Hand-over after the visit to the shopping centre operator

They want an egg-shaped security patrol robot for malls, stations and office lobbies, to walk the night rounds and guide visitors by day. We expect to build 100 a year.

What it does
- It sees all round by video, looks ahead for heat, samples the air, listens and speaks.
- Visitors use a touch screen of about 10 inches.
- Its light must be visible from every side.
- The body is smooth, with no seam on the front or flanks.

Size and mass
- 1.2 m tall and at most 65 kg.
- It passes doors 800 mm clear, and turns on the spot in a corridor 850 mm wide.

Driving
- 1 m/s on level floors; slower is fine on 1:12 ramps.
- It crosses door sills 8 mm high.
- It stays upright when tilted 10° any way.
- It runs 6 hours on a charge.

Safety
- From full speed it stops short of a person standing in its path and of a stair edge, on wet floors too.
- The emergency stop latches and needs a deliberate reset (ISO 13850).
- Staff must be able to push a stopped or flat robot aside.

Charging
- It parks itself on the customer's existing dock: two floating 6 mm pins, 80 mm long, 60 mm apart and 110 mm above the floor. It may arrive 15 mm off line.
- One person can change the battery without taking the body off.

Surroundings
- Indoors, 5 to 35 °C, with dust, drips and mop spray from above. No hosing.

The maker is a young robotics firm with an assembly hall and a small workshop. Job shops for sheet metal, machining, castings, plastics, rubber, foam, springs, printing and circuit boards are within reach, as are the usual catalogue suppliers.

The designer's answer:

**What the floor asks**

I budget 55 kg, which is 540 N. On a 1:12 ramp gravity takes 45 N, rolling resistance at 2% takes 11 N, and 0.5 m/s² takes 28 N. That is 84 N, or 3.6 N m at each of two 170 mm wheels. At 1 m/s they turn at 112 rpm. A direct-drive hub motor rated 4 N m, its peak held to 10 N m by the driver, does this without a gearbox, and an encoder and a 5 N m spring-applied brake fit inside its hub.

The corridor decides where the axle goes. With the drive wheels 170 mm behind the middle, the nose of a 700 mm body would swing on a radius of 520 mm, far too wide for 850 mm. I put the axle through the middle, with four castors around it. The largest radius is then 377 mm, over the four fins of the skirt that give the castors room to swing. The turning circle is 754 mm.

Six wheels on a rigid base would leave the drive wheels hanging whenever the castors stand on a sill. So each motor sits in a carrier that slides 10 mm up and down on two 12 mm hardened posts. Four springs of 1.3 N/mm, squeezed 33.5 mm, give 174 N. The two drives' own weight adds about 98 N, so half the robot's weight is on the driven tyres.

Peak thrust is 10/0.085 = 118 N a wheel. It acts at the floor, below the ball bushes, so each lower bush sees 118 × 125.5/38/2 = 195 N. The wheel stands 60 mm outside the posts: its load adds about 107 N crosswise, and the thrust's twist 118 × 60/110/2 = 32 N. Together that is about 240 N at mid travel and 250 N at the top, where the springs press harder, against a rating of 410 N. A drop off a sill that puts 540 N on one wheel, a doubled half of the robot's weight, loads a bush with 540 × 60/38/2 = 426 N. That is over this rating, which is for running life. A rare blow counts against the static rating, about 600 N for a bush of this size, so I accept it, subject to a test. The axle projects 38 mm from the carrier. Under the same 540 N it bends with 20.5 N m. Taken as a 14 mm tube with an 8 mm bore, it sees 85 MPa. Four M8 screws and a 12 mm steel plate clamp its flats from below, so a motor drops out through the floor plate with the shell still on.

**Stopping**

Both brakes give 118 N together, or 2.1 m/s². A wet floor, at a friction of 0.3, allows about 82 N. With 0.13 s of delay it stops from 1 m/s in about 0.36 m dry and 0.47 m wet. A safety laser scanner behind a slot in the skirt must therefore see 600 mm clear before the safety relay allows full speed. Two drop sensors must also see floor 530 mm beyond the front castors. Four more look down through the fins, 100 mm beyond each castor. They trip at a fall of 16 mm: a ramp's crest shows them 8 mm, and a stair shows its whole height.

A second scanner astern would want the place of the charging contacts. I leave it out and hold the robot to 0.15 m/s in reverse and when turning on the spot, where pressure-sensitive edges on foam pads guard it. The edge leads the light belt by 21 mm and the wings by 14 mm, so it touches first.

A stop button at the rear alone would make a person in front reach some 610 mm back, round the body. So there are two, both 850 mm up: one astern and one beside the screen, wired in series. Either one latches, cuts the drives and the contactor, and waits for a reset. The brakes hold without power, so a release unit with its own reserve battery opens them while a button is held.

**Energy, and a door for it**

I estimate 145 W on patrol. A 25.6 V, 30 Ah pack with a tenth held back gives 25.6 × 30 × 0.9/145 = 4.8 h, which is too short. 40 Ah gives 6.4 h. That pack weighs 10 kg, and nobody should lift it out over the top. It lies on acetal runners level with the sill of a rear doorway. Take off four door screws, four plugs and a bar with two screws, and it slides out by the handle in its end.

The charging contacts sit 61 mm inside the rear edge, so the dock's 80 mm pins reach in over it. Funnels 46 mm wide catch a 6 mm pin up to 20 mm off line.

**A one-piece shell on a straight skeleton**

Two formed half shells would be easier to make, but would put seams on the flanks. At 100 a year I choose one rotationally moulded polyethylene shell, 4 mm thick. That process holds 1 to 2%, up to 15 mm on a 736 mm body, so the shell can't locate anything. It is moulded 24 mm over length and sawn to length from its neck. Four 20 × 20 aluminium profiles carry the loads, up to a crown plate. The shell settles on the crown's foam ring and is held by eight screws in acetal cups, with spacers of 1 to 7 mm picked to take up its girth.

The light belt is moulded the same way in natural polyethylene, with eight lamp panels inside. Skirt, door, cap and wings are vacuum-formed ABS, since they are open shells. The band under the cap is smoke-tinted acrylic, because the panoramic camera looks through it. The front panel is milled from 12 mm ABS and holds the 10.1 inch screen, leaning back 13°.

Base plate, deck, shelves, crown and brackets are laser-cut aluminium 5052, bent where needed. The castor bridges are steel, the wheel carriers are milled 6061, and small shapes with many features are sintered in PA12.

**Air and water share one opening**

Two 80 mm fans under the crown draw air in at the cap and push it down past the electronics and out at the wheels. If the filter halves their free flow to 64 m³/h, 145 W warms the air by about 7 K. Water can enter by the same vents, so a tray below them catches it and drains it astern, over the band. The air leaves the tray through a raised filter.

**Leads, assembly, service**

Motor leads leave through the bored axles and rise in a loop that follows the slide. Most power leads climb one rear post and most data leads the other; those from below the deck come up through grommets. The shell's leads are laid on a bench and end in a junction box beside the doorway, so only two many-pole plugs and the isolator's two leads join shell and tower.

The base plate takes posts, carriers, springs and sensor bridges. Deck, skirt and belt follow from above, then motors and castors from below. Lamps, power units, battery tray, shelves and crown come next. The finished shell is lowered over them, and band, cap, battery and door close the job.

**Check against the brief**

- Height: met, 1200 mm.
- Mass: about 55 kg by estimate against 65 kg; to be weighed.
- Door and corridor: met, 700 mm wide against 800 mm and a 754 mm circle against 850 mm.
- Speed and ramp: met by calculation, 3.6 of 4 N m. On ramps it is held to 0.3 m/s.
- Sill: the slides have 10 mm of travel for 8 mm. From standstill the front castors need about 106 N of push, more than a wet floor gives, so there it needs a run-up. The brief asks for no standing start; if the robot sticks even with a run-up, larger castors or stiffer springs must follow. The crossing is to be tested, along with the ball bushes' load when it drops off.
- Tilt: with the castors swung inward and the centre of gravity at an estimated 330 mm, it tips at atan(137/330) = 22.5°. To be confirmed once weighed.
- Running time: 6.4 h by estimate, only 6% over the 6 h and with a new pack, so not shown yet. The 145 W is to be measured and the pack's ageing reckoned in; to be tested.
- Stopping: 0.47 m wet, within 600 and 530 mm; to be tested. Someone who steps in closer than that can still be touched; the force of that contact is to be worked out.
- Emergency stop and pushing aside: latching buttons at front and rear, reset and brake release are provided; the circuit is to be validated. Visitors will sometimes press the front button without need.
- Dock: the funnels catch pins 20 mm off line, against 15 mm; parking by itself is to be tested.
- Battery change: met, one person slides 10 kg, 160 mm wide, through a 175 mm doorway.
- All-round sight, heat, air, sound, screen and light: fitted. Eight lamps 45° apart show the light on every side. The screen's middle is only about 755 mm up, low for a standing adult; the panel must move up unless the buyer finds this height usable.
- Seam: the body is one moulding from belt to band, and its service door is astern. The joints at belt and band, the edges of front panel and wings, and the 2 mm gap between the safety edges on each flank do show in front and on the flanks; I must ask the buyer whether they count.
- Drips, dust and 35 °C: to be tested. The filter needs washing.

design.py (build123d, millimetres) builds the pieces and their assembly, and ends with product, the parts list, where each made piece names the folder of its shop programs. Its other words: bodies: what moves as one, the first standing still; joins: how the copies of a body hold; joints: a tree, each at 0 in the pose drawn; flexible: thin and springy; stops: copies that meet at the end of a range; rolls: how it runs on the floor; springs: their two ends; cables: drawn only; order: each copy with the way it comes from, and how far; show: about six seconds of the product at work; along: threaded on before the wire is fixed; yearly: how many are made in a year; spec: the ratings, loads, sizes and flows of such a product; drives: what moves each axis. Part 1 of 4:

FILE: design.py
"""Egg-shaped security patrol robot: a base with two sprung drive wheels and four castors, a four-post tower, and a shell with a service door at the rear. The screen faces -y."""

import functools
import math

from build123d import *


# ---- The egg. A chain of arcs is a list of (radius, slope of the normal where that arc ends).
HEIGHT = 1200
EGG = [(98, 44.5), (500, 16.5), (2900, 0)]
SKIRT_FOOT, BELT_FOOT, BODY_FOOT, BAND_FOOT, CAP_FOOT = 25, 190, 292, 1028, 1111
BODY_WALL, BODY_CORNER = 4, 6
NECK_STEP, NECK_ROUND, NECK_HIGH = 15, 2, 10  # the band's flange lies on the ledge round this neck
NECK_BORE, NECK_NOTCH = 188, 11  # three notches centre and clock the shell on the cap's pillars
BODY_SPARE = 24  # the shell is moulded so much longer, and sawn to length from its neck
BAND_WALL, SEAM = 2.2, 0.2
BAND_FLANGE_D, BAND_FLANGE_BORE, BAND_FLANGE_T = 335, 316, 2  # it bears 9 wide on the ledge, 5 on a shell that is 2% small, and clears the neck of one 2% large
CAP_WALL, CAP_LIP = 2.3, 3
DRIP_WALL, DRIP_RIM, GUTTER, DRIP_FALL = 2, 10, 1, 4  # what falls through the vents lands in a tray, and runs to its gutter; heights are over the cap's foot
DRAIN_BEARINGS, DRAIN_D, SPOUT_W, SPOUT_OUT = (135, 225), 10, 8, 2  # two spouts lead it out over the band, through notches astern
FILTER_D, FILTER_T, CHIMNEY_BORE, CHIMNEY_HIGH = 112, 10, 110, 19  # the air leaves the tray by a filter under the dome's closed top, below the line of sight through the vents
FILTER_LEDGE, FILTER_BEAD = 5, 3  # the filter is pushed up past a bead, against a ledge
VENTS, VENT_FOOT, VENT_WIDEST, VENT_TOP, VENT_W, VENT_TIP = 12, 103, 96, 75, 22, 5.2  # radii in plan; the tips are round for the cutter
CAP_NOTCH_BEARING, CAP_NOTCH_CIRCLE, CAP_NOTCH_D = -7, 119, 5
CAP_PILLAR_CIRCLE, CAP_PILLAR_D, CAP_BOSS_D, CAP_BOSS_T = 94, 10, 12, 8  # its screws are reached through three vents
LENS_BEARINGS, CAP_BEARINGS = (0, 120, 240), (60, 180, 300)  # the pillars stand in the seams between the panoramic camera's lenses
BUFFER_FREE, BUFFER_T = 6, 5  # they squeeze rubber washers until the cap sits on the band

# ---- Belt and skirt
BELT_TOP = BODY_FOOT - 6  # the shell hangs from the crown; this gap takes the saw's 0.5 and its growth with heat
BELT_SIDE = [(319, BELT_FOOT), (329, 238), (316, BELT_TOP)]
BELT_WALL, BELT_CORNER = 4, 8
SPIGOT_D, SPIGOT_HIGH, BELT_BORE, FLANGE_BORE, FLANGE_HOLE = 590, 10, 574, 500, 6  # the spigot may come 2% large and still enter a shell that is 1% small
BELT_SEAL_BORE, BELT_SEAL_W, BELT_SEAL_T = SPIGOT_D + 2 * SEAM, 15, 9  # a soft foam ring, cut to suit the spigot, closes the gap; the shell's cut edge sinks a third into it
SKIRT_R, SKIRT_DRAFT, SKIRT_WALL, SKIRT_CORNER = 320, 3, 3, 10
FIN_AXIS, FIN_R, FIN_ARC, FIN_HIGH, FIN_BLEND = 290, 62, 380, 156, 20
FIN_BEARINGS = (-40, 40, -140, 140)
SLOT_PATH, SLOT_END = 296, 63  # the slots' ends are bevelled by a disc cutter
SCAN_SLOT = (0, 41, 105, 135)  # bearing, angle, from, to
DOCK_SLOT = (180, 34, 85, 135)
BUMPER_R, BUMPER_FIN, BUMPER_CORNER = 340, 367, 150  # a foam pad fills out the skirt's foot to this outline, which is convex and has no kink
BUMPER_HIGH, BUMPER_HUG, BUMPER_GAP = 20, 1.2, 12  # its two halves are cut a little small, and part at the flanks
EDGE_T, EDGE_GAP = 10, 2  # a safety edge on each half leads the belt by 21 and the wings by 14; edge and pad give 20
EDGE_LEAD, EDGE_HOLE = 40, 10  # each edge's lead goes in between the halves

# ---- Front panel; its sizes are across, up and out from the middle of its face
LEAN, PANEL_OUT, PANEL_HEIGHT = 13, 264, 742
STRAIGHT, RING_OUT, RING_IN, RING_PROUD, RING_ROUND = 270, 220, 184, 2, 4
PANEL_T, PANEL_PLAY, LEDGE_IN, LEDGE_T = 12, 0.6, 168, 3
GROOVE_MIDDLE, GROOVE_W, GROOVE_DEEP = (RING_OUT + RING_IN) / 2, 10, 5  # for the light strip
REBATE_W, RING_CARRIER_W = 14, 13.6  # the strip is stuck on a flat carrier in this rebate and shines outward
PLINTH_W, PLINTH_DRAFT, PLINTH_EDGE, PLINTH_BLEND = 231, 16, 7, 10
SCREEN_UP, SCREEN_W, SCREEN_H, SCREEN_T, SCREEN_R = 14, 160, 244, 22, 5  # 10.1 inch, active area 136 x 217
WINDOW_W, WINDOW_H, WINDOW_R, WINDOW_BEVEL = 144, 228, 3.5, 7
SCREEN_POCKET, GASKET_T, GASKET_FREE, OPENING_W, OPENING_H, OPENING_R = 4, 4, 6, 166, 252, 7  # the foam is squeezed by a third
CAMERA_UP, MIC_UP, MIC_D, PORT_UP = 201, 151, 4, -169
ROSES, ROSE_D, ROSE_DEEP, PINHOLE_D, PINHOLE_STEP = [(-58, -136), (58, -136)], 28.4, 9.5, 1.5, 6  # two fields of pinholes over the screen's loudspeakers
PINHOLES = [(0, 0), *((ring * PINHOLE_STEP * math.cos(k * math.pi / 3 / ring), ring * PINHOLE_STEP * math.sin(k * math.pi / 3 / ring)) for ring in (1, 2) for k in range(6 * ring))]
SCREEN_VESA, STRAP_SPAN, STRAP_W = 75, 284, 20  # VESA 75
PANEL_SCREWS = [*((s * SCREEN_VESA / 2, SCREEN_UP + end * STRAP_SPAN / 2) for end in (1, -1) for s in (-1, 1)), (-50, -190), (50, -190)]
STRIP_FEED = (0, -(STRAIGHT + GROOVE_MIDDLE) / 2)
SMALL_PLUG, SMALL_PLUG_HOLE, PLUG_HOLE = (10, 8), 14, 18  # leads pass the shell with their plugs on

# ---- Fittings; a bearing is the angle from the front, towards +x
BEZEL_D, BEZEL_T, BEZEL_THREAD, BEZEL_LONG, BEZEL_SUNK = 35, 2, 20, 19, 3  # M20 x 1.5
BEZEL_CONE, BEZEL_MOUTH, RELIEF = (24, 1), 14.5, (3, 1.1)  # a thread's relief is 3 wide and 1.1 deep
CAMERA_BOARD, CAMERA_PITCH, LENS_D, LENS_LONG = 38, 34, 14, 26  # board camera 38 x 38 with an M12 lens
HOLDER_BOSS, HOLDER_T, HOLDER_POST, HOLDER_DEEP = (32, 1.5), 4, 6, 20  # the bezel's nut clamps the camera's holder to the wall
HOLDER_PEG, HOLDER_PEG_D, HOLDER_PEG_LONG, PEG_HOLE = (0, -14), 3, 4, 3.2  # a peg in the wall, under the bezel's rim, keeps the camera upright
DIMPLES, DIMPLE_CIRCLE, DIMPLE_D, DIMPLE_DEEP = 12, 14.3, 3, 1.2
SHOULDER_HEIGHT, SHOULDER_BEARINGS = 937, (-61, 61, 180)
PORT_D, PORT_T, PORT_THREAD, PORT_LONG, PORT_BORE, PORT_SUNK = 62, 3, 56, 20, 50.2, 2.5  # M56 x 1.5
GRILLE_D, GRILLE_HUB, GRILLE_EYE, GRILLE_SPOKE, GRILLE_T = 46, 17, 13, 3, 2.5
PORT_NUT_D, PORT_NUT_T = 66, 6
PORT_PIN_D, PORT_PIN_LONG, PORT_PIN_OUT, PORT_KEYWAY = 2, 10, 30, 29  # one pin through the lower port keys it to the wall and the imager's holder to it
LOW_HEIGHT, SONAR_BEARINGS, SONAR_HOLE = 364, [22.5 + 45 * k for k in range(8)], 16
CUP_HEIGHT, CUP_BEARINGS = 1008, [s * a for a in (20.5, 61, 119, 159.5) for s in (-1, 1)]
CUP_RIM, CUP_D, CUP_BORE, CUP_DEEP, CUP_FLOOR = 17, 14, 11, 29, 3
CUP_SEAT, CUP_HOLE = 14.5, 6.5  # each cup floats 1 about its screw
CUP_SHIM = 4  # a spacer of 1 to 7, picked to suit the shell, lies between each cup and its tab
CUP_LONG = CUP_DEEP - CUP_SHIM
STOP_HEIGHT, BUTTON_ANGLE, ISOLATOR_HEIGHT, ISOLATOR_BEARING = 850, 25, 470, 210  # stop, reset and brake release above the door, the isolator beside it
STOP_BEARINGS = (180, -50)  # a second stop sits beside the screen, for a person in front
SWITCH_HOLE, KEYWAY_W, KEYWAY_OVER, KEY_DEEP = 22.3, 3.2, 24.1, 4  # 22 mm cut-out with its keyway, IEC 60947-5-1
KEYWAY_AT = KEYWAY_OVER - (SWITCH_HOLE + KEYWAY_W) / 2
JUNCTION_BEARING, JUNCTION_HEIGHT, JUNCTION_SIZE, JUNCTION_FOOT, JUNCTION_PITCH = 145, 690, (70, 150, 24), 4, 60  # the shell's leads meet beside the door

# ---- Service door at the rear: the battery slides out here, and fuse, boards and plugs are reached
DOOR_HEIGHT, DOOR, DOORWAY, DOOR_T = 556, (200, 506, 30), (175, 444, 12), 2.8  # width, height and corner
DOOR_SCREW_HEIGHTS, DOOR_SCREW_ANGLE, DOOR_HOLE, RIVET_HOLE, RIVET_HEAD = (315, 794), 12, 6, 7, 1  # the door bears on the heads of four M5 rivet nuts

# ---- Wings; an outline is its top and a chain of arcs, closed by the arc that fits
WING_LEAN, WING_HEIGHT, WING_WALL, WING_ROUND = 9, 600, 2.8, 100
CREST_START, CREST_SLOPE, CREST = (212, 900), 29, [(250, 20), (3000, 13.5), (335, -35)]
WING_EDGE = (282, [(28, 26), (345, 10.5), (1850, 1.5), (250, -26)])
RIM_EDGE, RIM_T = (300, [(29, 42), (180, 19), (1000, -6)]), 2.8
HUB_HEIGHT, HUB_D, HUB_COVER_D, HUB_SEAT = 443, 60, 54, 24
COVER_BACK, COVER_TILT, PEG_D, PEG_CIRCLE, PEG_DEEP = 33.5, 8, 4, 24, 6
PEG_SLOT, PEG_LEAD = (5, 4.3), 0.5  # the cover's pegs are glued into three radial slots, which centre it however the two prints shrink
HUB_SCREWS, RIB_SCREWS, RIB_W, BOND = (425, 461), (620, 760), 22, 0.2

# ---- Chassis, all of it
PLATE_T, BASE_FOOT, DECK_TOP, PLATE_D = 6, 30, BELT_FOOT - SKIRT_WALL, 600
BASE_TOP, DECK_FOOT = BASE_FOOT + PLATE_T, DECK_TOP - PLATE_T
BASE_BREAK = 0.5  # hands reach under the base plate, and leads pass over its rim: its cut edges are chamfered on both faces, its open threads from below
PILLAR_D, PILLAR_CIRCLE, PILLAR_BEARINGS, PILLAR_LONG = 16, 275, (20, 90, 160), DECK_FOOT - BASE_TOP
WHEEL_D, WHEEL_W, TRACK, TRAVEL = 170, 48, 420, 10
AXLE_D, AXLE_FLATS, AXLE_HEIGHT = 16, 14, WHEEL_D / 2  # hub motor axle 16, 14 across its flats
WHEEL_SLOT, AXLE_WINDOW = (WHEEL_W + 16, WHEEL_D + 8), (80, 70)  # with its clamp undone, a motor drops out through the base plate
GUIDE_X, GUIDE_Y, GUIDE_D = 150, 55, 12  # 12 h6 shaft; the posts float in their holes and are tightened with the carrier on them
CARRIER_W, CARRIER_L, CARRIER_H, CARRIER_CORNER = 44, 152, 56, 4
CLAMP_L, CLAMP_T, CLAMP_GRIP, CLAMP_PITCH, CLAMP_THREAD = 64, 12, 0.5, (20, 40), 17  # its screws are tightened to 10 N m
BUSH_OD, BUSH_L, BUSH_FLANGE, BUSH_T, BUSH_CIRCLE, BUSH_SEAT, BUSH_THREAD = 21, 30, 42, 6, 32, 4.1, 10  # flanged linear ball bush LMF12, in an H7 bore
STOP_D, STOP_BORE = 22.5, 11.5  # rubber tube, stretched onto the guide posts
CARRIER_FOOT = AXLE_HEIGHT - AXLE_FLATS / 2 + CLAMP_GRIP
CARRIER_TOP = CARRIER_FOOT + CARRIER_H
SPRING_FOOT = CARRIER_TOP + BUSH_T
BUMP_LONG, DROOP_LONG = DECK_FOOT - SPRING_FOOT - TRAVEL, CARRIER_FOOT - BUSH_T - TRAVEL - BASE_TOP
SPRING_D, SPRING_WIRE, SPRING_COILS, SPRING_FREE, SPRING_FITTED = 28, 2, 7, 74, DECK_FOOT - SPRING_FOOT  # 1.3 N/mm: half the weight is on the drive wheels, half on the castors
CASTOR_CIRCLE, CASTOR_WELL = 260, 152  # a castor stands under each fin, where it has room to swing; it comes out downward with its bridge
CASTOR_H, CASTOR_D, CASTOR_W, CASTOR_HUB, CASTOR_TRAIL = 100, 75, 25, 32, 30
CASTOR_PLATE, CASTOR_PITCH, CASTOR_T = (77, 67), (61.5, 51.5), 2.5  # the standard plate of a 75 castor, for M8
HAT_SPAN, HAT_W, HAT_L, HAT_CORNER, HAT_PITCH = 90, 138, 76, 14, (120, 48)  # the castor bridges hang from the deck
BRIDGE_Y, BRIDGE_TOP, BRIDGE_SPAN, BRIDGE_W, BRIDGE_L, BRIDGE_AHEAD, BRIDGE_PITCH = 200, 83, 84, 140, 70, 50, (120, 48)  # the sensor bridges stand on the base plate
SCANNER_AHEAD, SCANNER_CIRCLE, SCANNER_D, SCANNER_H = 44, 28, 80, 85  # the smallest size in which safety scanners are sold
DROP_AT, DROP_BELOW, DROP_SPLAY, DROP_DIP = (48, 215), 28, 25, 16  # two far drop sensors see the floor 530 beyond the front castors and 270 to the side; they only allow full speed
DROP_W, DROP_FLANGE, DROP_LEG, DROP_EYE, DROP_FEET, DROP_SCREWS = 40, 34, 11, 12, [(-12, -25), (12, -25)], [(-13, 0), (13, 0)]
NEAR_CIRCLE, NEAR_BELOW, NEAR_TILT = 298, 45, 22  # a near one looks down through each fin, past the castor's swing, at the floor 100 beyond the castor and 60 outside it
NEAR_KNEE, NEAR_FLANGE, NEAR_FEET = 20, 68, [(-12, 58), (12, 58)]
CONTACT_HEIGHT, CONTACT_PITCH, CONTACT_D, CONTACT_T, FUNNEL_D, FUNNEL_DEEP = 110, 60, 14, 5, 46, 14  # the funnels catch a dock's pins 20 off their place
BLOCK_W, BLOCK_FACE, BLOCK_T, DOCK_SENSOR_HEIGHT, DOCK_SENSOR_D = 120, 103, 26, 126, 10
SHEET, SHEET_BEND, THIN, THIN_BEND = 3, 4, 2, 2
BATTERY, BATTERY_Y, HATCH = (160, 270, 165), 50, (160, 140)  # the battery lies level with the door's sill, and slides straight out; air passes down the deck's hatch
TRAY_FOOT, TRAY_PITCH, TRAY_WINDOW = DECK_TOP + PILLAR_LONG, (90, 180), (60, 220)  # its tray stands on four more pillars
TRAY_ENDS, TRAY_HIGH, TRAY_PLAY = (-185, 200), 36, 2
FLARE_AT, FLARE_LONG, FLARE_ANGLE, FLARE_FOOT = 150, 35, 20, 13  # the tray's walls open to a mouth wider than the doorway
RUNNER_X, RUNNER_W, RUNNER_T, RUNNER_RAMP, RUNNER_HOLES = 64, 20, 6, 30, (-110, 165)
BATTERY_FOOT = TRAY_FOOT + SHEET + RUNNER_T
BAR_W, BAR_HIGH, BAR_FOOT, BAR_LIP, BAR_LEAD = 80, RUNNER_T + BATTERY[2] + 2, 44, 28, 10  # a bar stands at each end, its lip 2 over the battery; the rear one comes off
BAR_PITCH, BAR_SCREW, BAR_SLOT = 44, 27, 8  # their slots take up the battery's length
PAD_W, PAD_H, PAD_T, PAD_SQUEEZED, PAD_UP = 70, 55, 12, 10, 40
GROMMET_AT, GROMMET_HOLE = (108, 112), 25
LEAD_CLIP_X, LEAD_CLIP_Y = (135, 245), 4 - GROMMET_AT[1]  # two clips hold each safety edge's lead on the base plate, between tyre and castor
LEAD_CLIP_W, LEAD_CLIP_T, LEAD_CLIP_SCREW, LEAD_CLIP_BORE, LEAD_CLIP_MOUTH = 10, 2.5, 9, 3, 2.2
LAMP_FACE, LAMP_L, LAMP_H, LAMP_FOOT, LAMP_SCREW = 288, 200, 86, 36, (50, 260)
LAMP_MIDDLE, LAMP_ROWS, LAMP_PITCH, LAMP_SOCKETS, LAMP_SOCKET = 46, 4, 19, 160, (16, 8, 10)  # each lamp's two sockets stand through its carrier

# ---- Tower, all of it
POST, POST_AT, POST_SLOT, POST_LIP, POST_GROOVE = 20, (100, 65), 6.2, 1.8, 6.1  # 20 x 20 profile, slot 6
CROWN_TOP, CROWN_D, TAB_W, TAB_PAST = 1020, 268, 24, 10
CROWN_SEAL_BORE, CROWN_SEAL_T = 232, 20  # the shell's neck settles on this soft foam ring and squeezes it to 14; it keeps the fans from drawing their own air
POST_LONG = CROWN_TOP - SHEET - DECK_TOP
SHELF_TOPS, SHELF_L, SHELF_DROP, SHELF_SCREW = (580, 750), 250, 32, 21  # the battery and its plugs lie under the lower shelf
FAN_X, FAN_S, FAN_T, FAN_PITCH, FAN_BORE, FAN_FLANGE = 76, 80, 25, 71.5, 76.4, 4  # 80 mm fan
AIR_Y, AIR_PITCH, PANORAMA_PITCH, CROWN_GROMMET = -60, 36, 36, 68
VESA, COMPUTER_Y, ROUTER_Y, SMALL_PITCH = 100, -45, 78, 70  # VESA 100
BOARD_L, BOARD_W, BOARD_T, BOARD_CORNER, BOARD_PITCH, STANDOFF = 130, 90, 1.6, 3, (120, 80), 10
BOARD_PLUGS = {"supply": (56, 20), "belt": (56, -2), "dock": (56, -24), "left fan": (34, 37), "right fan": (-20, 37), "air": (-40, 37), "ring": (30, -37),
               "computer": (-56, 24), "sonar": (-56, 6), "stop": (-56, -10)}
CLIP_HEIGHTS, CLIP_BORE, CLIP_OUT = (330, 470, 600, 730, 880), 22, 16

LOW, HIGH = (Align.CENTER, Align.CENTER, Align.MIN), (Align.CENTER, Align.CENTER, Align.MAX)
PITCH = {3: 0.5, 4: 0.7, 5: 0.8, 6: 1, 8: 1.25}
CLEAR = {3: 3.4, 4: 4.5, 5: 5.5, 6: 6.6, 8: 9}
TAP_DRILL = {3: 2.5, 4: 3.3, 5: 4.2, 6: 5, 8: 6.8}
SINK = 2.24  # ISO 10642 heads, in diameters
FLIP = Rot(180, 0, 0)


def cos(angle):
    return math.cos(math.radians(angle))


def sin(angle):
    return math.sin(math.radians(angle))


def tan(angle):
    return math.tan(math.radians(angle))


def grid(dx, dy, x=0, y=0):
    """The four corners of a hole pattern."""
    return [(x + i * dx / 2, y + j * dy / 2) for j in (-1, 1) for i in (-1, 1)]


def around(radius, bearing):
    return radius * sin(bearing), -radius * cos(bearing)


def spots(place, points):
    """Where points of a placed piece lie in plan."""
    return [tuple((place * Pos(*p)).position)[:2] for p in points]


def chain(start, slope, arcs):
    """Tangent arcs from a point, each as centre, radius, first and last slope."""
    (x, y), out = start, []
    for radius, end in arcs:
        centre = (x - radius * cos(slope), y - radius * sin(slope))
        out.append((centre, radius, slope, end))
        x, y, slope = centre[0] + radius * cos(end), centre[1] + radius * sin(end), end
    return out


EGG_ARCS = chain((0, HEIGHT), 90, EGG)


def egg_at(height, out=0):
    """Radius and slope of the egg, or of a skin so far outside it."""
    for (x, y), radius, _, end in EGG_ARCS:
        if height >= y + (radius + out) * sin(end):
            slope = math.degrees(math.asin((height - y) / (radius + out)))
            return x + (radius + out) * cos(slope), slope


def leaning(radius, height, slope, bearing=0):
    """A place with x across, y up the slope and z outward."""
    return Rot(0, 0, bearing) * Pos(0, -radius, height) * Rot(90 - slope, 0, 0)


def on_egg(bearing, height):
    radius, slope = egg_at(height)
    return leaning(radius, height, slope, bearing)


def behind(height, across):
    """Depth below the egg's skin at which a flat nut or head of that size bears on the hollow inside."""
    radius, slope = egg_at(height)
    return BODY_WALL + (across / 2) ** 2 * cos(slope) / (2 * (radius - BODY_WALL))


# ---- Places
PANEL = leaning(PANEL_OUT, PANEL_HEIGHT, LEAN)
WING = leaning(egg_at(WING_HEIGHT)[0], WING_HEIGHT, WING_LEAN)
HUB, RIB = on_egg(0, HUB_HEIGHT), on_egg(0, sum(RIB_SCREWS) / 2)
FLANKS = [Rot(0, 0, 90), Rot(0, 0, -90)]  # left wing, right wing
ENDS = [Rot(0, 0, 0), Rot(0, 0, 180)]  # left and right drive; front and rear sensors
PILLARS = [around(PILLAR_CIRCLE, s * a) for a in PILLAR_BEARINGS for s in (-1, 1)]
GUIDES = [p for end in ENDS for p in spots(end, [(GUIDE_X, -GUIDE_Y), (GUIDE_X, GUIDE_Y)])]
CARRIERS = [end * Pos(GUIDE_X, 0, AXLE_HEIGHT) for end in ENDS]
MOTORS = [end * Pos(TRACK / 2, 0, AXLE_HEIGHT) * Rot(0, 90, 90) for end in ENDS]
BUSH_SCREWS = [around(BUSH_CIRCLE / 2, 45 + 90 * k) for k in range(4)]
BRIDGES = [end * Pos(0, -BRIDGE_Y, 0) for end in ENDS]
CASTORS = [Rot(0, 0, a) * Pos(0, -CASTOR_CIRCLE, CASTOR_H) for a in FIN_BEARINGS]
FORKS = [Pos(castor.position) * Rot(0, 0, 90) for castor in CASTORS]
LEAD_CLIPS = [end * Pos(x, LEAD_CLIP_Y, BASE_TOP) for end in ENDS for x in LEAD_CLIP_X]
LEAD_CLIP_SCREWS = [p for clip in LEAD_CLIPS for p in spots(clip, [(0, LEAD_CLIP_SCREW)])]
BRIDGE_FEET, HAT_FEET, CASTOR_BOLTS = grid(*BRIDGE_PITCH, y=-BRIDGE_AHEAD), grid(*HAT_PITCH), grid(*CASTOR_PITCH)
SCANNER_FEET = [(x, y - SCANNER_AHEAD) for x, y in (around(SCANNER_CIRCLE, 120 * k) for k in range(3))]
DROP_BRACKETS = [Pos(s * DROP_AT[0], -DROP_AT[1], DECK_FOOT) * Rot(0, 0, s * DROP_SPLAY) for s in (-1, 1)]
FIN_BRACKETS = [Rot(0, 0, a) * Pos(0, -NEAR_CIRCLE, DECK_FOOT) for a in FIN_BEARINGS]
DROP_SEAT, NEAR_SEAT = Pos(0, 0, -DROP_BELOW) * Rot(DROP_DIP - 90, 0, 0), Pos(0, 0, -NEAR_BELOW) * Rot(-NEAR_TILT, 0, 0)
DROP_SENSORS = [*(bracket * DROP_SEAT for bracket in DROP_BRACKETS), *(bracket * NEAR_SEAT for bracket in FIN_BRACKETS)]  # two far, four near
BRACKET_SCREWS = [*(p for bracket in DROP_BRACKETS for p in spots(bracket, DROP_FEET)), *(p for bracket in FIN_BRACKETS for p in spots(bracket, NEAR_FEET))]
TRAY, TRAY_PILLARS = Pos(0, BATTERY_Y, TRAY_FOOT), grid(*TRAY_PITCH, y=BATTERY_Y)
BARS = [Rot(0, 0, a) * Pos(0, BATTERY[1] / 2 + PAD_SQUEEZED, SHEET) for a in (180, 0)]  # front, rear; these and the next in the tray's coordinates
BAR_HOLES = [(s * BAR_PITCH / 2, BAR_SCREW) for s in (-1, 1)]
BAR_SCREWS, RUNNER_SCREWS = [p for bar in BARS for p in spots(bar, BAR_HOLES)], [(s * RUNNER_X, y) for s in (-1, 1) for y in RUNNER_HOLES]
POSTS, GROMMETS = grid(2 * POST_AT[0], 2 * POST_AT[1]), grid(2 * GROMMET_AT[0], 2 * GROMMET_AT[1])
LAMPS = [Rot(0, 0, a) * Pos(0, -LAMP_FACE, BELT_FOOT + BELT_WALL) for a in SONAR_BEARINGS]
LAMP_SEAT = Pos(0, 0, LAMP_MIDDLE) * Rot(90, 0, 0)
LAMP_FEET = [(s * LAMP_SCREW[0], LAMP_FACE - LAMP_SCREW[1]) for s in (-1, 1)]
FLANGE_SCREWS = [p for lamp in LAMPS for p in spots(lamp, LAMP_FEET)]
CAP_PILLARS = [around(CAP_PILLAR_CIRCLE, a) for a in CAP_BEARINGS]
CUPS = [on_egg(a, CUP_HEIGHT) for a in CUP_BEARINGS]
SONARS = [on_egg(a, LOW_HEIGHT) for a in SONAR_BEARINGS]
BEZELS = [PANEL * Pos(0, CAMERA_UP, -BEZEL_SUNK), *(on_egg(a, SHOULDER_HEIGHT) for a in SHOULDER_BEARINGS)]
HOLDERS = [PANEL * Pos(0, CAMERA_UP, -PANEL_T), *(place * Pos(0, 0, -behind(SHOULDER_HEIGHT, HOLDER_BOSS[0])) for place in BEZELS[1:])]
CAMERAS, CAMERA_SCREWS = [place * Pos(0, 0, -HOLDER_DEEP) for place in HOLDERS], grid(CAMERA_PITCH, CAMERA_PITCH)
PORT_PIN = Pos(0, PORT_PIN_OUT, -RELIEF[0] / 2) * Rot(-90, 0, 0)
PORTS = [PANEL * Pos(0, PORT_UP, -PORT_SUNK), on_egg(0, LOW_HEIGHT)]
STOPS, ISOLATOR, REAR = [on_egg(a, STOP_HEIGHT) for a in STOP_BEARINGS], on_egg(ISOLATOR_BEARING, ISOLATOR_HEIGHT), on_egg(180, DOOR_HEIGHT)
BUTTONS = [on_egg(180 + s * BUTTON_ANGLE, STOP_HEIGHT) for s in (-1, 1)]  # reset, brake release
SWITCHES = [*STOPS, ISOLATOR, *BUTTONS]
JUNCTION = on_egg(JUNCTION_BEARING, JUNCTION_HEIGHT) * Pos(0, 0, -BODY_WALL - SEAM)
JUNCTION_FEET = [(0, -JUNCTION_PITCH / 2), (0, JUNCTION_PITCH / 2)]
JUNCTION_SCREWS = [JUNCTION * Pos(*p, BODY_WALL + SEAM / 2) for p in JUNCTION_FEET]
DOOR_SCREWS = [on_egg(180 + s * DOOR_SCREW_ANGLE, height) for height in DOOR_SCREW_HEIGHTS for s in (-1, 1)]
SCREEN = PANEL * Pos(0, SCREEN_UP, SCREEN_POCKET - PANEL_T - GASKET_T)
FANS = [Pos(s * FAN_X, 0, CROWN_TOP - SHEET) * FLIP for s in (-1, 1)]
EAR, EAR_T = 6, 4  # the units on the deck have an ear at each end
DECK_UNITS = {  # place, size
    "driver": (Pos(0, -192, DECK_TOP), (140, 70, 32)),
    "converter 12": (Pos(154, -118, DECK_TOP) * Rot(0, 0, 90), (74, 50, 32)),
    "converter 5": (Pos(-154, -118, DECK_TOP) * Rot(0, 0, 90), (74, 50, 24)),
    "fuse": (Pos(154, 118, DECK_TOP) * Rot(0, 0, 90), (60, 28, 24)),
    "converter 24": (Pos(156, 0, DECK_TOP) * Rot(0, 0, 90), (56, 42, 24)),
    "release": (Pos(-156, 0, DECK_TOP) * Rot(0, 0, 90), (56, 42, 36)),
    "relay": (Pos(-158, 120, DECK_TOP) * Rot(0, 0, 90), (80, 60, 50)),
    "contactor": (Pos(-56, 190, DECK_TOP), (44, 44, 52)),
    "busbar": (Pos(45, 190, DECK_TOP), (90, 50, 22)),
}
DECK_EARS = [p for place, size in DECK_UNITS.values() for p in spots(place, [(-size[0] / 2 - EAR, 0), (size[0] / 2 + EAR, 0)])]
EARTH = (125, 195)  # the one point where the frame is tied to the battery's minus
COMPUTER, ROUTER = Pos(0, COMPUTER_Y, SHELF_TOPS[0]), Pos(0, ROUTER_Y, SHELF_TOPS[0])
BOARD, AMPLIFIER = Pos(0, COMPUTER_Y, SHELF_TOPS[1] + STANDOFF), Pos(0, ROUTER_Y, SHELF_TOPS[1])
SMALL_SCREWS = [(-SMALL_PITCH / 2, 0), (SMALL_PITCH / 2, 0)]
SHELF_BOLTS = [Pos(s * (POST_AT[0] - POST / 2), y, -SHELF_SCREW) * Rot(0, -90 * s, 0) for s in (-1, 1) for y in (-POST_AT[1], POST_AT[1])]

# Holes of the two plates that are tapped M4
BASE_TAPPED = [*(p for bridge in BRIDGES for p in spots(bridge, BRIDGE_FEET)), *LEAD_CLIP_SCREWS]
DECK_TAPPED = [*FLANGE_SCREWS, *DECK_EARS, EARTH, *(p for castor in CASTORS for p in spots(castor, HAT_FEET)), *BRACKET_SCREWS]


# ---- Skins that several pieces are cut from
def egg_section(foot, top, out=0):
    with BuildSketch() as section:
        with BuildLine():
            for centre, radius, first, last in EGG_ARCS:
                CenterArc(centre, radius + out, first, last - first)
            (x, y), radius, _, _ = EGG_ARCS[-1]
            Line((x + radius + out, y), (0, y))
            mirror(about=Plane.YZ)
        make_face()
        with Locations((0, (foot + top) / 2)):
            Rectangle(800, top - foot, mode=Mode.INTERSECT)
    return section.sketch


def turned(section, wall=0):
    """A section that is symmetric about its y axis, less a wall, revolved."""
    with BuildPart() as solid:
        with BuildSketch(Plane.XZ.rotated((0, 0, 135))):
            add(section)
            if wall:
                offset(amount=-wall)
            split(bisect_by=Plane.YZ)
        revolve(axis=Axis.Z)
    return solid.part


@functools.cache
def egg(foot, top, out=0):
    return turned(egg_section(foot, top, out))


def seen_from(place, solid):
    return solid.moved(place.inverse())


@functools.cache
def body_skin(wall=0):
    """The body as moulded, as a solid, or with a wall the room inside it, whose corners the melt rounds off."""
    with BuildSketch() as section:
        add(egg_section(BODY_FOOT - BODY_SPARE, BAND_FOOT))
        add(egg_section(BAND_FOOT, BAND_FOOT + NECK_HIGH, -NECK_STEP))
        ledge = section.vertices().filter_by_position(Axis.Y, BAND_FOOT - 0.1, BAND_FOOT + 0.1).group_by(lambda v: round(abs(v.X)))
        fillet(ledge[0], BODY_CORNER)
        fillet(ledge[-1], NECK_ROUND + 1.1 * wall)
        fillet(section.vertices().group_by(Axis.Y)[0], BODY_CORNER + 0.4 * wall)
        fillet(section.vertices().group_by(Axis.Y)[-1], BODY_CORNER)
    with BuildPart() as plinth:
        for depth in (wall, 60):
            with BuildSketch(Plane(PANEL).offset(-PANEL_T - depth)):
                SlotCenterToCenter(STRAIGHT, PLINTH_W + 2 * depth * tan(PLINTH_DRAFT) - 2 * wall / cos(PLINTH_DRAFT), rotation=90)
        loft()
        fillet(plinth.faces().sort_by(Axis(PANEL))[-1].edges(), PLINTH_EDGE - wall)
    with BuildPart() as skin:
        add(turned(section.sketch, wall))
        add(plinth.part)
        fillet(skin.edges(Select.NEW), PLINTH_BLEND + wall)
    return skin.part


@functools.cache
def belt_skin(wall=0):
    with BuildSketch() as section:
        with BuildLine():
            ThreePointArc(*BELT_SIDE)
            Line(BELT_SIDE[0], (0, BELT_FOOT))
            Polyline(BELT_SIDE[-1], (SPIGOT_D / 2, BELT_TOP), (SPIGOT_D / 2, BODY_FOOT + SPIGOT_HIGH), (0, BODY_FOOT + SPIGOT_HIGH))
            mirror(about=Plane.YZ)
        make_face()
        fillet([v for v in section.vertices() if abs(v.X) > SPIGOT_D / 2 + 1], BELT_CORNER)
        fillet([v for v in section.vertices().group_by(Axis.Y)[-1] if abs(v.X) > 1], BODY_CORNER)
    return turned(section.sketch, wall)


@functools.cache
def skirt_skin(wall=0, below=5):
    """The skirt as a solid, run on below its foot."""
    foot = SKIRT_FOOT - below
    with BuildPart() as fin:
        with BuildSketch(Plane.XZ.rotated((0, 0, 90))):
            with Locations((FIN_R - FIN_ARC * cos(SKIRT_DRAFT), SKIRT_FOOT - FIN_ARC * sin(SKIRT_DRAFT))):
                Circle(FIN_ARC - wall)
            with Locations((0, foot)):
                Rectangle(2 * FIN_R, FIN_HIGH + below, align=Align.MIN, mode=Mode.INTERSECT)
        revolve(axis=Axis.Z)
    with BuildPart() as skin:
        with Locations((0, 0, foot)):
            radius, high = SKIRT_R + below * tan(SKIRT_DRAFT) - wall / cos(SKIRT_DRAFT), BELT_FOOT - wall - foot
            Cone(radius, radius - high * tan(SKIRT_DRAFT), high, align=LOW)
        fillet(skin.edges().group_by(Axis.Z)[-1], SKIRT_CORNER - wall)
        with Locations(*(Rot(0, 0, a) * Pos(0, -FIN_AXIS) for a in FIN_BEARINGS)):
            add(fin.part)
        fillet(skin.edges(Select.NEW), FIN_BLEND + wall)
    return skin.part


def bumper_outline(out=0):
    """The bumper in plan, or a line so far outside it: arcs round the drum and over the fins, and the tangents between them."""
    reach = BUMPER_FIN - BUMPER_CORNER
    turn, bearings = math.degrees(math.acos((BUMPER_R - BUMPER_CORNER) / reach)), sorted(FIN_BEARINGS)
    with BuildSketch() as outline:
        with BuildLine():
            for fin, following in zip(bearings, [*bearings[1:], bearings[0] + 360]):
                corner = CenterArc(around(reach, fin), BUMPER_CORNER + out, fin - 90 - turn, 2 * turn)
                drum = CenterArc((0, 0), BUMPER_R + out, fin - 90 + turn, following - fin - 2 * turn)
                Line(around(BUMPER_R + out, fin - turn), corner @ 0)
                Line(corner @ 1, drum @ 0)
        make_face()
    return outline.sketch


@functools.cache
def blister(wall=0):
    """The wing as a solid: a round section swept down its crest."""
    with BuildPart() as solid:
        for (x, z), radius, first, last in chain(CREST_START, CREST_SLOPE, CREST):
            with BuildSketch(Plane((0, -x, z), x_dir=(0, -cos(first), sin(first)), z_dir=(0, sin(first), cos(first)))):
                with Locations((radius - WING_ROUND, 0)):
                    Circle(WING_ROUND - wall)
                    with Locations((WING_ROUND / 4 - wall, 0)):
                        Rectangle(WING_ROUND, 3 * WING_ROUND, align=(Align.MIN, Align.CENTER), mode=Mode.INTERSECT)
            revolve(axis=Axis((0, -x, z), (1, 0, 0)), revolution_arc=first - last)
    return solid.part


def teardrop(top, arcs):
    (x, _), radius, _, slope = chain((0, top), 90, arcs)[-1]
    with BuildSketch() as outline:
        with BuildLine():
            for centre, radius, first, last in chain((0, top), 90, [*arcs, (radius + x / cos(slope), -90)]):
                CenterArc(centre, radius, first, last - first)
            mirror(about=Plane.YZ)
        make_face()
    return outline.sketch


def bent(corners, thickness, radius):
    """The section of a bent strip, from the corners of its middle line."""
    with BuildSketch() as section:
        with BuildLine():
            line = FilletPolyline(*corners, radius=radius + thickness / 2)
        path = Wire(line.edges())
        ends = [(path @ t, (path % t).rotate(Axis.Z, 90) * thickness / 2) for t in (0, 1)]
        sides = [path.offset_2d(thickness / 2, side=side, closed=False) for side in (Side.LEFT, Side.RIGHT)]
        add(Face(Wire([*sides[0].edges(), *sides[1].edges(), *(Edge.make_line(p - n, p + n) for p, n in ends)])))
    return section.sketch


def hat(span, wide, web, feet, radius):
    """The section of a hat bent from sheet, from the heights of the middles of its web and its feet."""
    half = [((span + SHEET) / 2, web), ((span + SHEET) / 2, feet), (wide / 2, feet)]
    return bent([*((-x, z) for x, z in reversed(half)), *half], SHEET, radius)


def blind_thread(size, deep):
    """The room of a tapped blind hole, from z = 0 down."""
    core, drilled = TAP_DRILL[size] / 2, deep + 3 * PITCH[size]
    with BuildPart() as hole:
        with BuildSketch(Plane.XZ):
            Polygon((0, 0), (0, -drilled - core / tan(59)), (core, -drilled), (core, -deep), (size / 2, -deep), (size / 2, 0), align=None)
        revolve(axis=Axis.Z)
    return hole.part


def rod(diameter, long, size, deep):
    """A rod that is tapped at both ends."""
    with BuildPart() as piece:
        Cylinder(diameter / 2, long, align=LOW)
        chamfer(piece.edges().filter_by(GeomType.CIRCLE), 0.5)
        with Locations(Pos(0, 0, long), FLIP):
            add(blind_thread(size, deep), mode=Mode.SUBTRACT)
    return piece.part


def tube(outside, bore, long):
    with BuildPart() as piece:
        with BuildSketch():
            Circle(outside / 2)
            Circle(bore / 2, mode=Mode.SUBTRACT)
        extrude(amount=long)
    return piece.part


def lathe(*profile):
    """A round piece from the corners (radius, z) of its section."""
    with BuildPart() as piece:
        with BuildSketch(Plane.XZ):
            with BuildLine():
                Polyline(*profile, close=True)
            make_face()
        revolve(axis=Axis.Z)
    return piece.part


# ---- Shell
# Holes through the body's wall: place of the mouth, diameter
PLINTH_FACE = PANEL * Pos(0, 0, -PANEL_T)
BODY_HOLES = [
    *((place, CUP_SEAT) for place in CUPS),
    *((place, SONAR_HOLE) for place in SONARS),
    *((place, BEZEL_THREAD + 0.5) for place in BEZELS[1:]),
    *((place * Pos(*HOLDER_PEG), PEG_HOLE) for place in BEZELS[1:]),
    (PORTS[1] * Pos(0, PORT_KEYWAY), KEYWAY_W), (PORTS[1], PORT_THREAD + 0.5), *((place, RIVET_HOLE) for place in DOOR_SCREWS), *((place, CLEAR[4]) for place in JUNCTION_SCREWS),
    *((flank * on_egg(0, height), CLEAR[4]) for flank in FLANKS for height in HUB_SCREWS + RIB_SCREWS),
    *((flank * HUB, SMALL_PLUG_HOLE) for flank in FLANKS),
]
PLINTH_HOLES = {5: PANEL_SCREWS, SMALL_PLUG_HOLE: [(0, MIC_UP), STRIP_FEED], PLUG_HOLE: ROSES, 56: [(0, CAMERA_UP)], 70: [(0, PORT_UP)]}
RIM_HOLES = [*((WING.inverse() * on_egg(0, height), CLEAR[4]) for height in HUB_SCREWS + RIB_SCREWS), (WING.inverse() * HUB, SMALL_PLUG_HOLE)]


def switch_cutout():
    with BuildSketch() as cutout:
        Circle(SWITCH_HOLE / 2)
        with Locations((0, KEYWAY_AT)):
            Circle(KEYWAY_W / 2)
    return cutout.sketch


def make_body_shell():
    with BuildPart() as shell:
        add(body_skin())
        add(body_skin(BODY_WALL), mode=Mode.SUBTRACT)
        split(bisect_by=Plane.XY.offset(BODY_FOOT))
        with Locations((0, 0, BAND_FOOT + NECK_HIGH)):
            Cylinder(NECK_BORE / 2, 3 * BODY_WALL, mode=Mode.SUBTRACT)
        with Locations(*((x, y, BAND_FOOT + NECK_HIGH) for x, y in CAP_PILLARS)):
            Cylinder(NECK_NOTCH / 2, 3 * BODY_WALL, mode=Mode.SUBTRACT)
        with BuildSketch(PLINTH_FACE * Pos(0, SCREEN_UP)):
            RectangleRounded(OPENING_W, OPENING_H, OPENING_R)
            for d, points in PLINTH_HOLES.items():
                with Locations(*((x, y - SCREEN_UP) for x, y in points)):
                    Circle(d / 2)
        extrude(amount=2 * BODY_WALL, both=True, mode=Mode.SUBTRACT)
        with BuildSketch(REAR):
            RectangleRounded(*DOORWAY)
        extrude(amount=40, both=True, mode=Mode.SUBTRACT)
        add([place * Solid.make_cylinder(d / 2, 12, Plane.XY.offset(-10)) for place, d in BODY_HOLES], mode=Mode.SUBTRACT)
        for place in SWITCHES:
            with BuildSketch(place):
                add(switch_cutout())
            extrude(amount=2 * BODY_WALL, both=True, mode=Mode.SUBTRACT)
    return shell.part


def make_door():
    with BuildPart() as door:
        with BuildSketch():
            RectangleRounded(*DOOR)
        extrude(amount=50, both=True)
        add(seen_from(REAR, egg(BELT_FOOT, BAND_FOOT, RIVET_HEAD + DOOR_T)), mode=Mode.INTERSECT)
        add(seen_from(REAR, egg(BELT_FOOT, BAND_FOOT, RIVET_HEAD)), mode=Mode.SUBTRACT)
        add([REAR.inverse() * place * Solid.make_cylinder(DOOR_HOLE / 2, 8, Plane.XY.offset(-2)) for place in DOOR_SCREWS], mode=Mode.SUBTRACT)
    return door.part


def make_belt():
    with BuildPart() as belt:
        add(belt_skin())
        add(belt_skin(BELT_WALL), mode=Mode.SUBTRACT)
        for height, bore in ((BELT_FOOT, FLANGE_BORE), (BODY_FOOT + SPIGOT_HIGH, BELT_BORE)):
            with Locations((0, 0, height)):
                Cylinder(bore / 2, 3 * BELT_WALL, mode=Mode.SUBTRACT)
        with Locations(*((x, y, BELT_FOOT) for x, y in FLANGE_SCREWS)):
            Cylinder(FLANGE_HOLE / 2, 3 * BELT_WALL, mode=Mode.SUBTRACT)
    return belt.part


EDGE_FEEDS = [leaning(SKIRT_R, EDGE_LEAD, 0, a) for a in (90, -90)]  # front edge, rear edge


def make_skirt():
    with BuildPart() as skirt:
        add(skirt_skin())
        add(skirt_skin(SKIRT_WALL, 10), mode=Mode.SUBTRACT)
        split(bisect_by=Plane.XY.offset(SKIRT_FOOT))
        with BuildSketch(Plane.XY.offset(BELT_FOOT)):
            Circle(FLANGE_BORE / 2)
            with Locations(*FLANGE_SCREWS):
                Circle(FLANGE_HOLE / 2)
        extrude(amount=-2 * SKIRT_WALL, mode=Mode.SUBTRACT)
        for bearing, angle, foot, top in (SCAN_SLOT, DOCK_SLOT):
            with BuildSketch(Plane.XY.offset(foot)):
                SlotArc(CenterArc((0, 0), SLOT_PATH, bearing - 90 - angle / 2, angle, mode=Mode.PRIVATE), SLOT_END)
            extrude(amount=top - foot, mode=Mode.SUBTRACT)
        with Locations(*EDGE_FEEDS):
            Hole(EDGE_HOLE / 2, 2 * SKIRT_WALL)
    return skirt.part


def make_bumper_pad():  # the front half, from z = 0
    with BuildPart() as pad:
        with BuildSketch():
            add(bumper_outline())
            with BuildSketch(mode=Mode.SUBTRACT) as foot:
                Circle(SKIRT_R - BUMPER_HUG)
                with Locations(*(Rot(0, 0, a + 90) * Pos(-FIN_AXIS, 0) for a in FIN_BEARINGS)):
                    Circle(FIN_R - BUMPER_HUG)
                fillet([v for v in foot.vertices() if abs(v.Y) > 1], FIN_BLEND + BUMPER_HUG)
        extrude(amount=BUMPER_HIGH)
        split(bisect_by=Plane.XZ.offset(BUMPER_GAP / 2))
    return pad.part


def make_band():
    with BuildPart() as band:
        add(egg(BAND_FOOT + BAND_FLANGE_T + BOND, CAP_FOOT - SEAM))
        add(egg(BAND_FOOT - 1, CAP_FOOT + 1, -BAND_WALL), mode=Mode.SUBTRACT)
    return band.part


def make_band_flange():  # cemented under the band, of the same acrylic
    return tube(BAND_FLANGE_D, BAND_FLANGE_BORE, BAND_FLANGE_T)


def vent():
    """The front vent in plan: a drop that points to the top."""
    flank = math.degrees(math.atan((VENT_W - VENT_TIP) / 2 / (VENT_WIDEST - VENT_TOP)))
    with BuildSketch() as outline:
        with BuildLine():
            bulb = ThreePointArc((-VENT_W / 2, -VENT_WIDEST), (0, -VENT_FOOT), (VENT_W / 2, -VENT_WIDEST))
            tip = CenterArc((0, -VENT_TOP), VENT_TIP / 2, flank, 180 - 2 * flank)
            Line(bulb @ 1, tip @ 0)
            Line(tip @ 1, bulb @ 0)
        make_face()
        fillet(vertices().group_by(Axis.Y)[0], 5)
    return outline.sketch


def make_cap():
    with BuildPart() as cap:
        add(egg(CAP_FOOT, HEIGHT + 1))
        add(egg(CAP_FOOT - 1, HEIGHT + 1, -CAP_WALL), mode=Mode.SUBTRACT)
        with BuildSketch(Plane.XY.offset(CAP_FOOT)):
            with PolarLocations(0, VENTS):
                add(vent())
            with Locations(around(CAP_NOTCH_CIRCLE, CAP_NOTCH_BEARING)):
                Circle(CAP_NOTCH_D / 2)
            with Locations(*(around(CAP_NOTCH_CIRCLE, a) for a in DRAIN_BEARINGS)):
                Circle(DRAIN_D / 2)
        extrude(amount=HEIGHT - CAP_FOOT, mode=Mode.SUBTRACT)
    return cap.part


FILTER_FOOT = CAP_FOOT + CHIMNEY_HIGH - DRIP_WALL - FILTER_T


def make_drip_tray():  # glued all round into the cap; it also centres the cap in the band and takes its screws
    lip, low, gutter = egg_at(CAP_FOOT, -CAP_WALL - BOND)[0], CAP_FOOT - CAP_LIP, CAP_FOOT + GUTTER
    bore, top, crest = CHIMNEY_BORE / 2, CAP_FOOT + CHIMNEY_HIGH, gutter + DRIP_FALL
    outside, inside = ([(egg_at(z, out)[0], z) for z in (gutter, CAP_FOOT + DRIP_RIM / 2, CAP_FOOT + DRIP_RIM)] for out in (-CAP_WALL - BOND, -CAP_WALL - BOND - DRIP_WALL))
    rim = inside[0][0] - DRIP_WALL
    with BuildPart() as tray:
        with BuildSketch(Plane.XZ):
            with BuildLine():
                ThreePointArc((lip, CAP_FOOT), *outside[1:])
                Line(outside[-1], inside[-1])
                ThreePointArc(*inside)
                Polyline((lip, CAP_FOOT), (lip, low), (rim, low), (rim, gutter - DRIP_WALL), (bore + DRIP_WALL, crest - DRIP_WALL), (bore - FILTER_BEAD, crest - DRIP_WALL),
                         (bore - FILTER_BEAD, FILTER_FOOT), (bore, FILTER_FOOT), (bore, top - DRIP_WALL), (bore - FILTER_LEDGE, top - DRIP_WALL), (bore - FILTER_LEDGE, top),
                         (bore + DRIP_WALL, top), (bore + DRIP_WALL, crest), (rim, gutter), inside[0])
            make_face()
        revolve(axis=Axis.Z)
        with Locations(*((x, y, low) for x, y in CAP_PILLARS)):
            Cylinder(CAP_BOSS_D / 2, CAP_BOSS_T, align=LOW)
            Cylinder(CLEAR[4] / 2, CAP_BOSS_T, align=LOW, mode=Mode.SUBTRACT)
        with Locations(*(Rot(0, 0, a) * Pos(0, -egg_at(CAP_FOOT)[0] - SPOUT_OUT, gutter) for a in DRAIN_BEARINGS)):
            Box(SPOUT_W, DRAIN_D, GUTTER, align=(Align.CENTER, Align.MIN, Align.MAX))
            Box(SPOUT_W, egg_at(CAP_FOOT)[0] + SPOUT_OUT - rim + 1, DRIP_FALL, align=(Align.CENTER, Align.MIN, Align.MIN), mode=Mode.SUBTRACT)
    return tray.part


def make_air_filter():  # coarse and washable: it stops lint and drops, and passes the fine dust that the air sensor measures
    with BuildPart() as pad:
        Cylinder(FILTER_D / 2, FILTER_T, align=LOW)
    return pad.part

def make_wing_rim():  # the plate that the wing stands on
    with BuildPart() as rim:
        with BuildSketch():
            add(teardrop(*RIM_EDGE))
        extrude(amount=50, both=True)
        add(seen_from(WING, egg(BELT_FOOT, BAND_FOOT, RIM_T)), mode=Mode.INTERSECT)
        add(seen_from(WING, egg(BELT_FOOT, BAND_FOOT)), mode=Mode.SUBTRACT)
        add([place * Solid.make_cylinder(d / 2, 12, Plane.XY.offset(-6)) for place, d in RIM_HOLES], mode=Mode.SUBTRACT)
    return rim.part


def make_wing():
    with BuildPart() as wing:
        with BuildSketch():
            add(teardrop(*WING_EDGE))
        extrude(amount=60, both=True)
        add(seen_from(WING, blister()), mode=Mode.INTERSECT)
        add(seen_from(WING, blister(WING_WALL)), mode=Mode.SUBTRACT)
        with Locations(WING.inverse() * HUB):
            Cylinder(HUB_D / 2, 60, align=LOW, mode=Mode.SUBTRACT)
    return wing.part.fix()


def pilots(place, heights):
    """Pilot holes for 4.2 tapping screws that come out of the body."""
    return [place.inverse() * on_egg(0, height) * Solid.make_cylinder(3.3 / 2, RIM_T + 11) for height in heights]


def make_wing_rib():  # glued into the wing
    with BuildPart() as rib:
        with BuildSketch():
            SlotCenterToCenter(RIB_SCREWS[1] - RIB_SCREWS[0] + 4, RIB_W, rotation=90)
            SlotOverall(RIB_SCREWS[1] - RIB_SCREWS[0] - 16, RIB_W - 10, rotation=90, mode=Mode.SUBTRACT)
        extrude(amount=50)
        add(seen_from(RIB, blister(WING_WALL + BOND)), mode=Mode.INTERSECT)
        add(seen_from(RIB, egg(BELT_FOOT, BAND_FOOT, RIM_T + SEAM)), mode=Mode.SUBTRACT)
        add(pilots(RIB, RIB_SCREWS), mode=Mode.SUBTRACT)
    return rib.part


def make_wing_hub():  # glued into the wing; it holds a loudspeaker, which sounds through the ring round the cover
    with BuildPart() as hub:
        Cylinder(HUB_D / 2 + 8, 60, align=LOW)
        add(seen_from(HUB, blister(WING_WALL + BOND)), mode=Mode.INTERSECT)
        add(seen_from(HUB, blister(WING_WALL + BOND + 3)), mode=Mode.SUBTRACT)
        with BuildPart():
            Cylinder(HUB_D / 2 - 0.5, 60, align=LOW)
            add(seen_from(HUB, blister(0.6)), mode=Mode.INTERSECT)
        add(seen_from(HUB, egg(BELT_FOOT, BAND_FOOT, RIM_T + SEAM)), mode=Mode.SUBTRACT)
        with Locations((0, 0, HUB_SEAT)):
            Cylinder(HUB_D / 2 - 2, 30, align=LOW, mode=Mode.SUBTRACT)
            Cylinder(20.2, 6, align=HIGH, mode=Mode.SUBTRACT)  # loudspeaker 40 x 5.5
        with BuildSketch(Plane.XY.offset(HUB_SEAT)):
            with PolarLocations(PEG_CIRCLE, 3, 30):
                SlotOverall(*PEG_SLOT)
        extrude(amount=-PEG_DEEP, mode=Mode.SUBTRACT)
        Cylinder(12, 60, align=LOW, mode=Mode.SUBTRACT)
        add(pilots(HUB, HUB_SCREWS), mode=Mode.SUBTRACT)
    return hub.part


def make_wing_cover():
    with BuildPart() as cover:
        Cylinder(HUB_COVER_D / 2, 60, align=LOW)
        split(bisect_by=Plane(Pos(0, 0, COVER_BACK) * Rot(COVER_TILT, 0, 0)))
        with Locations((0, 0, HUB_SEAT - PEG_DEEP)), PolarLocations(PEG_CIRCLE, 3, 30):
            Cylinder(PEG_D / 2, 30, align=LOW)
        chamfer(cover.edges().group_by(Axis.Z)[0], PEG_LEAD)
        add(seen_from(HUB, blister()), mode=Mode.INTERSECT)
    return cover.part


def ring_track(wide):
    """A band along the middle of the light ring."""
    with BuildSketch() as track:
        SlotCenterToCenter(STRAIGHT, GROOVE_MIDDLE + wide, rotation=90)
        SlotCenterToCenter(STRAIGHT, GROOVE_MIDDLE - wide, rotation=90, mode=Mode.SUBTRACT)
    return track.sketch


def make_light_ring():  # its ledge is trapped behind the panel
    with BuildPart() as ring:
        with BuildSketch(Plane.XY.offset(-PANEL_T)):
            SlotCenterToCenter(STRAIGHT, RING_OUT, rotation=90)
            SlotCenterToCenter(STRAIGHT, LEDGE_IN, rotation=90, mode=Mode.SUBTRACT)
        extrude(amount=PANEL_T + RING_PROUD)
        with BuildSketch(Plane.XY.offset(RING_PROUD)):
            SlotCenterToCenter(STRAIGHT, RING_IN, rotation=90)
        extrude(amount=LEDGE_T - PANEL_T - RING_PROUD, mode=Mode.SUBTRACT)
        top = ring.faces().sort_by(Axis.Z)[-1]
        fillet(top.outer_wire().edges(), RING_ROUND)
        fillet(ring.faces().sort_by(Axis.Z)[-1].inner_wires()[0].edges(), RING_PROUD)
        for wide, deep in ((GROOVE_W, GROOVE_DEEP), (REBATE_W, THIN)):
            with BuildSketch(Plane.XY.offset(-PANEL_T)):
                add(ring_track(wide))
            extrude(amount=deep, mode=Mode.SUBTRACT)
    return ring.part


def make_ring_carrier():  # it lies between light ring and plinth and spreads the strip's heat; the lead passes its gap
    with BuildPart() as carrier:
        with BuildSketch():
            add(ring_track(RING_CARRIER_W))
            with Locations(STRIP_FEED):
                Rectangle(SMALL_PLUG_HOLE, 2 * RING_CARRIER_W, mode=Mode.SUBTRACT)
        extrude(amount=THIN)
    return carrier.part


INSERT_D, INSERT_LONG, MIC_SEAT = 5, 8, (9.8, 6)  # heat-set inserts M4; microphone capsule 9.7
PANEL_BORES = [(CAMERA_UP, BEZEL_THREAD + 0.5, BEZEL_D + 0.5, BEZEL_SUNK), (PORT_UP, PORT_THREAD + 0.5, PORT_D + 0.5, PORT_SUNK)]


def make_front_panel():
    with BuildPart() as panel:
        with BuildSketch():
            SlotCenterToCenter(STRAIGHT, RING_IN - PANEL_PLAY, rotation=90)
        extrude(amount=LEDGE_T - PANEL_T)
        with BuildSketch():
            SlotCenterToCenter(STRAIGHT, LEDGE_IN - PANEL_PLAY, rotation=90)
        extrude(amount=-PANEL_T)
        with BuildSketch(Pos(0, SCREEN_UP)):
            RectangleRounded(WINDOW_W, WINDOW_H, WINDOW_R)
        extrude(amount=-PANEL_T, mode=Mode.SUBTRACT)
        chamfer(panel.faces().sort_by(Axis.Z)[-1].inner_wires()[0].edges(), WINDOW_BEVEL)
        with BuildSketch(Pos(0, SCREEN_UP, -PANEL_T)):
            RectangleRounded(SCREEN_W + 1, SCREEN_H + 1, SCREEN_R)
        extrude(amount=SCREEN_POCKET, mode=Mode.SUBTRACT)
        for up, bore, seat, deep in PANEL_BORES:
            with Locations((0, up)):
                CounterBoreHole(bore / 2, seat / 2, deep, PANEL_T)
        with Locations(Pos(0, CAMERA_UP, -PANEL_T) * Pos(*HOLDER_PEG)):
            Cylinder(PEG_HOLE / 2, HOLDER_PEG_LONG + 1, align=LOW, mode=Mode.SUBTRACT)
        with Locations((0, MIC_UP, -PANEL_T)):
            Cylinder(MIC_D / 2, PANEL_T, align=LOW, mode=Mode.SUBTRACT)
            Cylinder(MIC_SEAT[0] / 2, MIC_SEAT[1], align=LOW, mode=Mode.SUBTRACT)
        with Locations(*((x, y, -PANEL_T) for x, y in ROSES)):
            Cylinder(ROSE_D / 2, ROSE_DEEP, align=LOW, mode=Mode.SUBTRACT)
            with Locations(*PINHOLES):
                Cylinder(PINHOLE_D / 2, PANEL_T, align=LOW, mode=Mode.SUBTRACT)
        with Locations(*((x, y, -PANEL_T) for x, y in PANEL_SCREWS)):
            Cylinder(INSERT_D / 2, INSERT_LONG + 2, align=LOW, mode=Mode.SUBTRACT)
    return panel.part


def make_screen_gasket():
    with BuildPart() as gasket:
        with BuildSketch():
            RectangleRounded(SCREEN_W, SCREEN_H, SCREEN_R)
            RectangleRounded(WINDOW_W + 2, WINDOW_H + 2, WINDOW_R, mode=Mode.SUBTRACT)
        extrude(amount=GASKET_FREE)
    return gasket.part


STRAP_RISE = SCREEN_T + GASKET_T - SCREEN_POCKET - BODY_WALL


def make_screen_strap():  # its feet lie inside the plinth, on z = 0
    foot, side = STRAP_SPAN / 2 + 8, SCREEN_H / 2 + 5
    half = [(side, -STRAP_RISE - THIN / 2), (side, -THIN / 2), (foot, -THIN / 2)]
    with BuildPart() as strap:
        with BuildSketch(Plane.YZ):
            add(bent([*((-y, z) for y, z in reversed(half)), *half], THIN, THIN_BEND))
        extrude(amount=STRAP_W / 2, both=True)
        with GridLocations(0, STRAP_SPAN, 1, 2):
            Hole(CLEAR[4] / 2)
        with GridLocations(0, SCREEN_VESA, 1, 2):
            Hole(CLEAR[4] / 2)
    return strap.part


def threaded_neck(size, long):
    """Corners of a 1.5 pitch thread that hangs from z = 0, with its relief, from the tip up."""
    wide, deep = RELIEF
    return [(size / 2 - 1, -long), (size / 2, 1 - long), (size / 2, -wide), (size / 2 - deep, -wide), (size / 2 - deep, 0)]


def make_camera_bezel():
    with BuildPart() as bezel:
        add(lathe((BEZEL_MOUTH / 2, -BEZEL_LONG), *threaded_neck(BEZEL_THREAD, BEZEL_LONG), (BEZEL_D / 2, 0), (BEZEL_D / 2, BEZEL_T - 0.8),
                  (BEZEL_D / 2 - 0.8, BEZEL_T), (BEZEL_CONE[0] / 2, BEZEL_T), (BEZEL_MOUTH / 2, BEZEL_T - BEZEL_CONE[1])))
        with Locations((0, 0, BEZEL_T)), PolarLocations(DIMPLE_CIRCLE, DIMPLES):
            Hole(DIMPLE_D / 2, DIMPLE_DEEP)
    return bezel.part


def make_camera_holder():  # its boss bears on the inside of the wall, on z = 0; a socket reaches the nut between its posts
    boss, high = HOLDER_BOSS
    with BuildPart() as holder:
        Cylinder(boss / 2, high, align=HIGH)
        with BuildSketch(Plane.XY.offset(-high)):
            RectangleRounded(CAMERA_PITCH + HOLDER_POST, CAMERA_PITCH + HOLDER_POST, HOLDER_POST / 2)
        extrude(amount=high - HOLDER_T)
        Hole((BEZEL_THREAD + 0.4) / 2)
        with Locations(HOLDER_PEG):
            Cylinder(HOLDER_PEG_D / 2, HOLDER_PEG_LONG, align=LOW)
        chamfer(holder.edges().group_by(Axis.Z)[-1], 0.4)
        with Locations(*((x, y, -HOLDER_DEEP) for x, y in CAMERA_SCREWS)):
            Cylinder(HOLDER_POST / 2, HOLDER_DEEP - HOLDER_T, align=LOW)
            Cylinder(1.7 / 2, 7, align=LOW, mode=Mode.SUBTRACT)  # pilots for 2.2 tapping screws
    return holder.part


def grille_windows():
    with BuildSketch() as windows:
        Circle(GRILLE_D / 2)
        Circle(GRILLE_HUB / 2, mode=Mode.SUBTRACT)
        Rectangle(GRILLE_SPOKE, PORT_D, mode=Mode.SUBTRACT)
        Rectangle(PORT_D, GRILLE_SPOKE, mode=Mode.SUBTRACT)
        fillet(windows.vertices(), 2.5)
    return windows.sketch


def make_port():  # the upper one guards a loudspeaker; the thermal imager looks through the eye of the lower one
    with BuildPart() as port:
        add(lathe((PORT_BORE / 2, -PORT_LONG), *threaded_neck(PORT_THREAD, PORT_LONG), (PORT_D / 2, 0), (PORT_D / 2, PORT_T - 1), (PORT_D / 2 - 1, PORT_T),
                  (GRILLE_EYE / 2, PORT_T), (GRILLE_EYE / 2, PORT_T - GRILLE_T), (PORT_BORE / 2, PORT_T - GRILLE_T)))
        with BuildSketch():
            add(grille_windows())
        extrude(amount=PORT_T, mode=Mode.SUBTRACT)
        with Locations(PORT_PIN):
            Hole(PORT_PIN_D / 2, PORT_PIN_LONG)
    return port.part
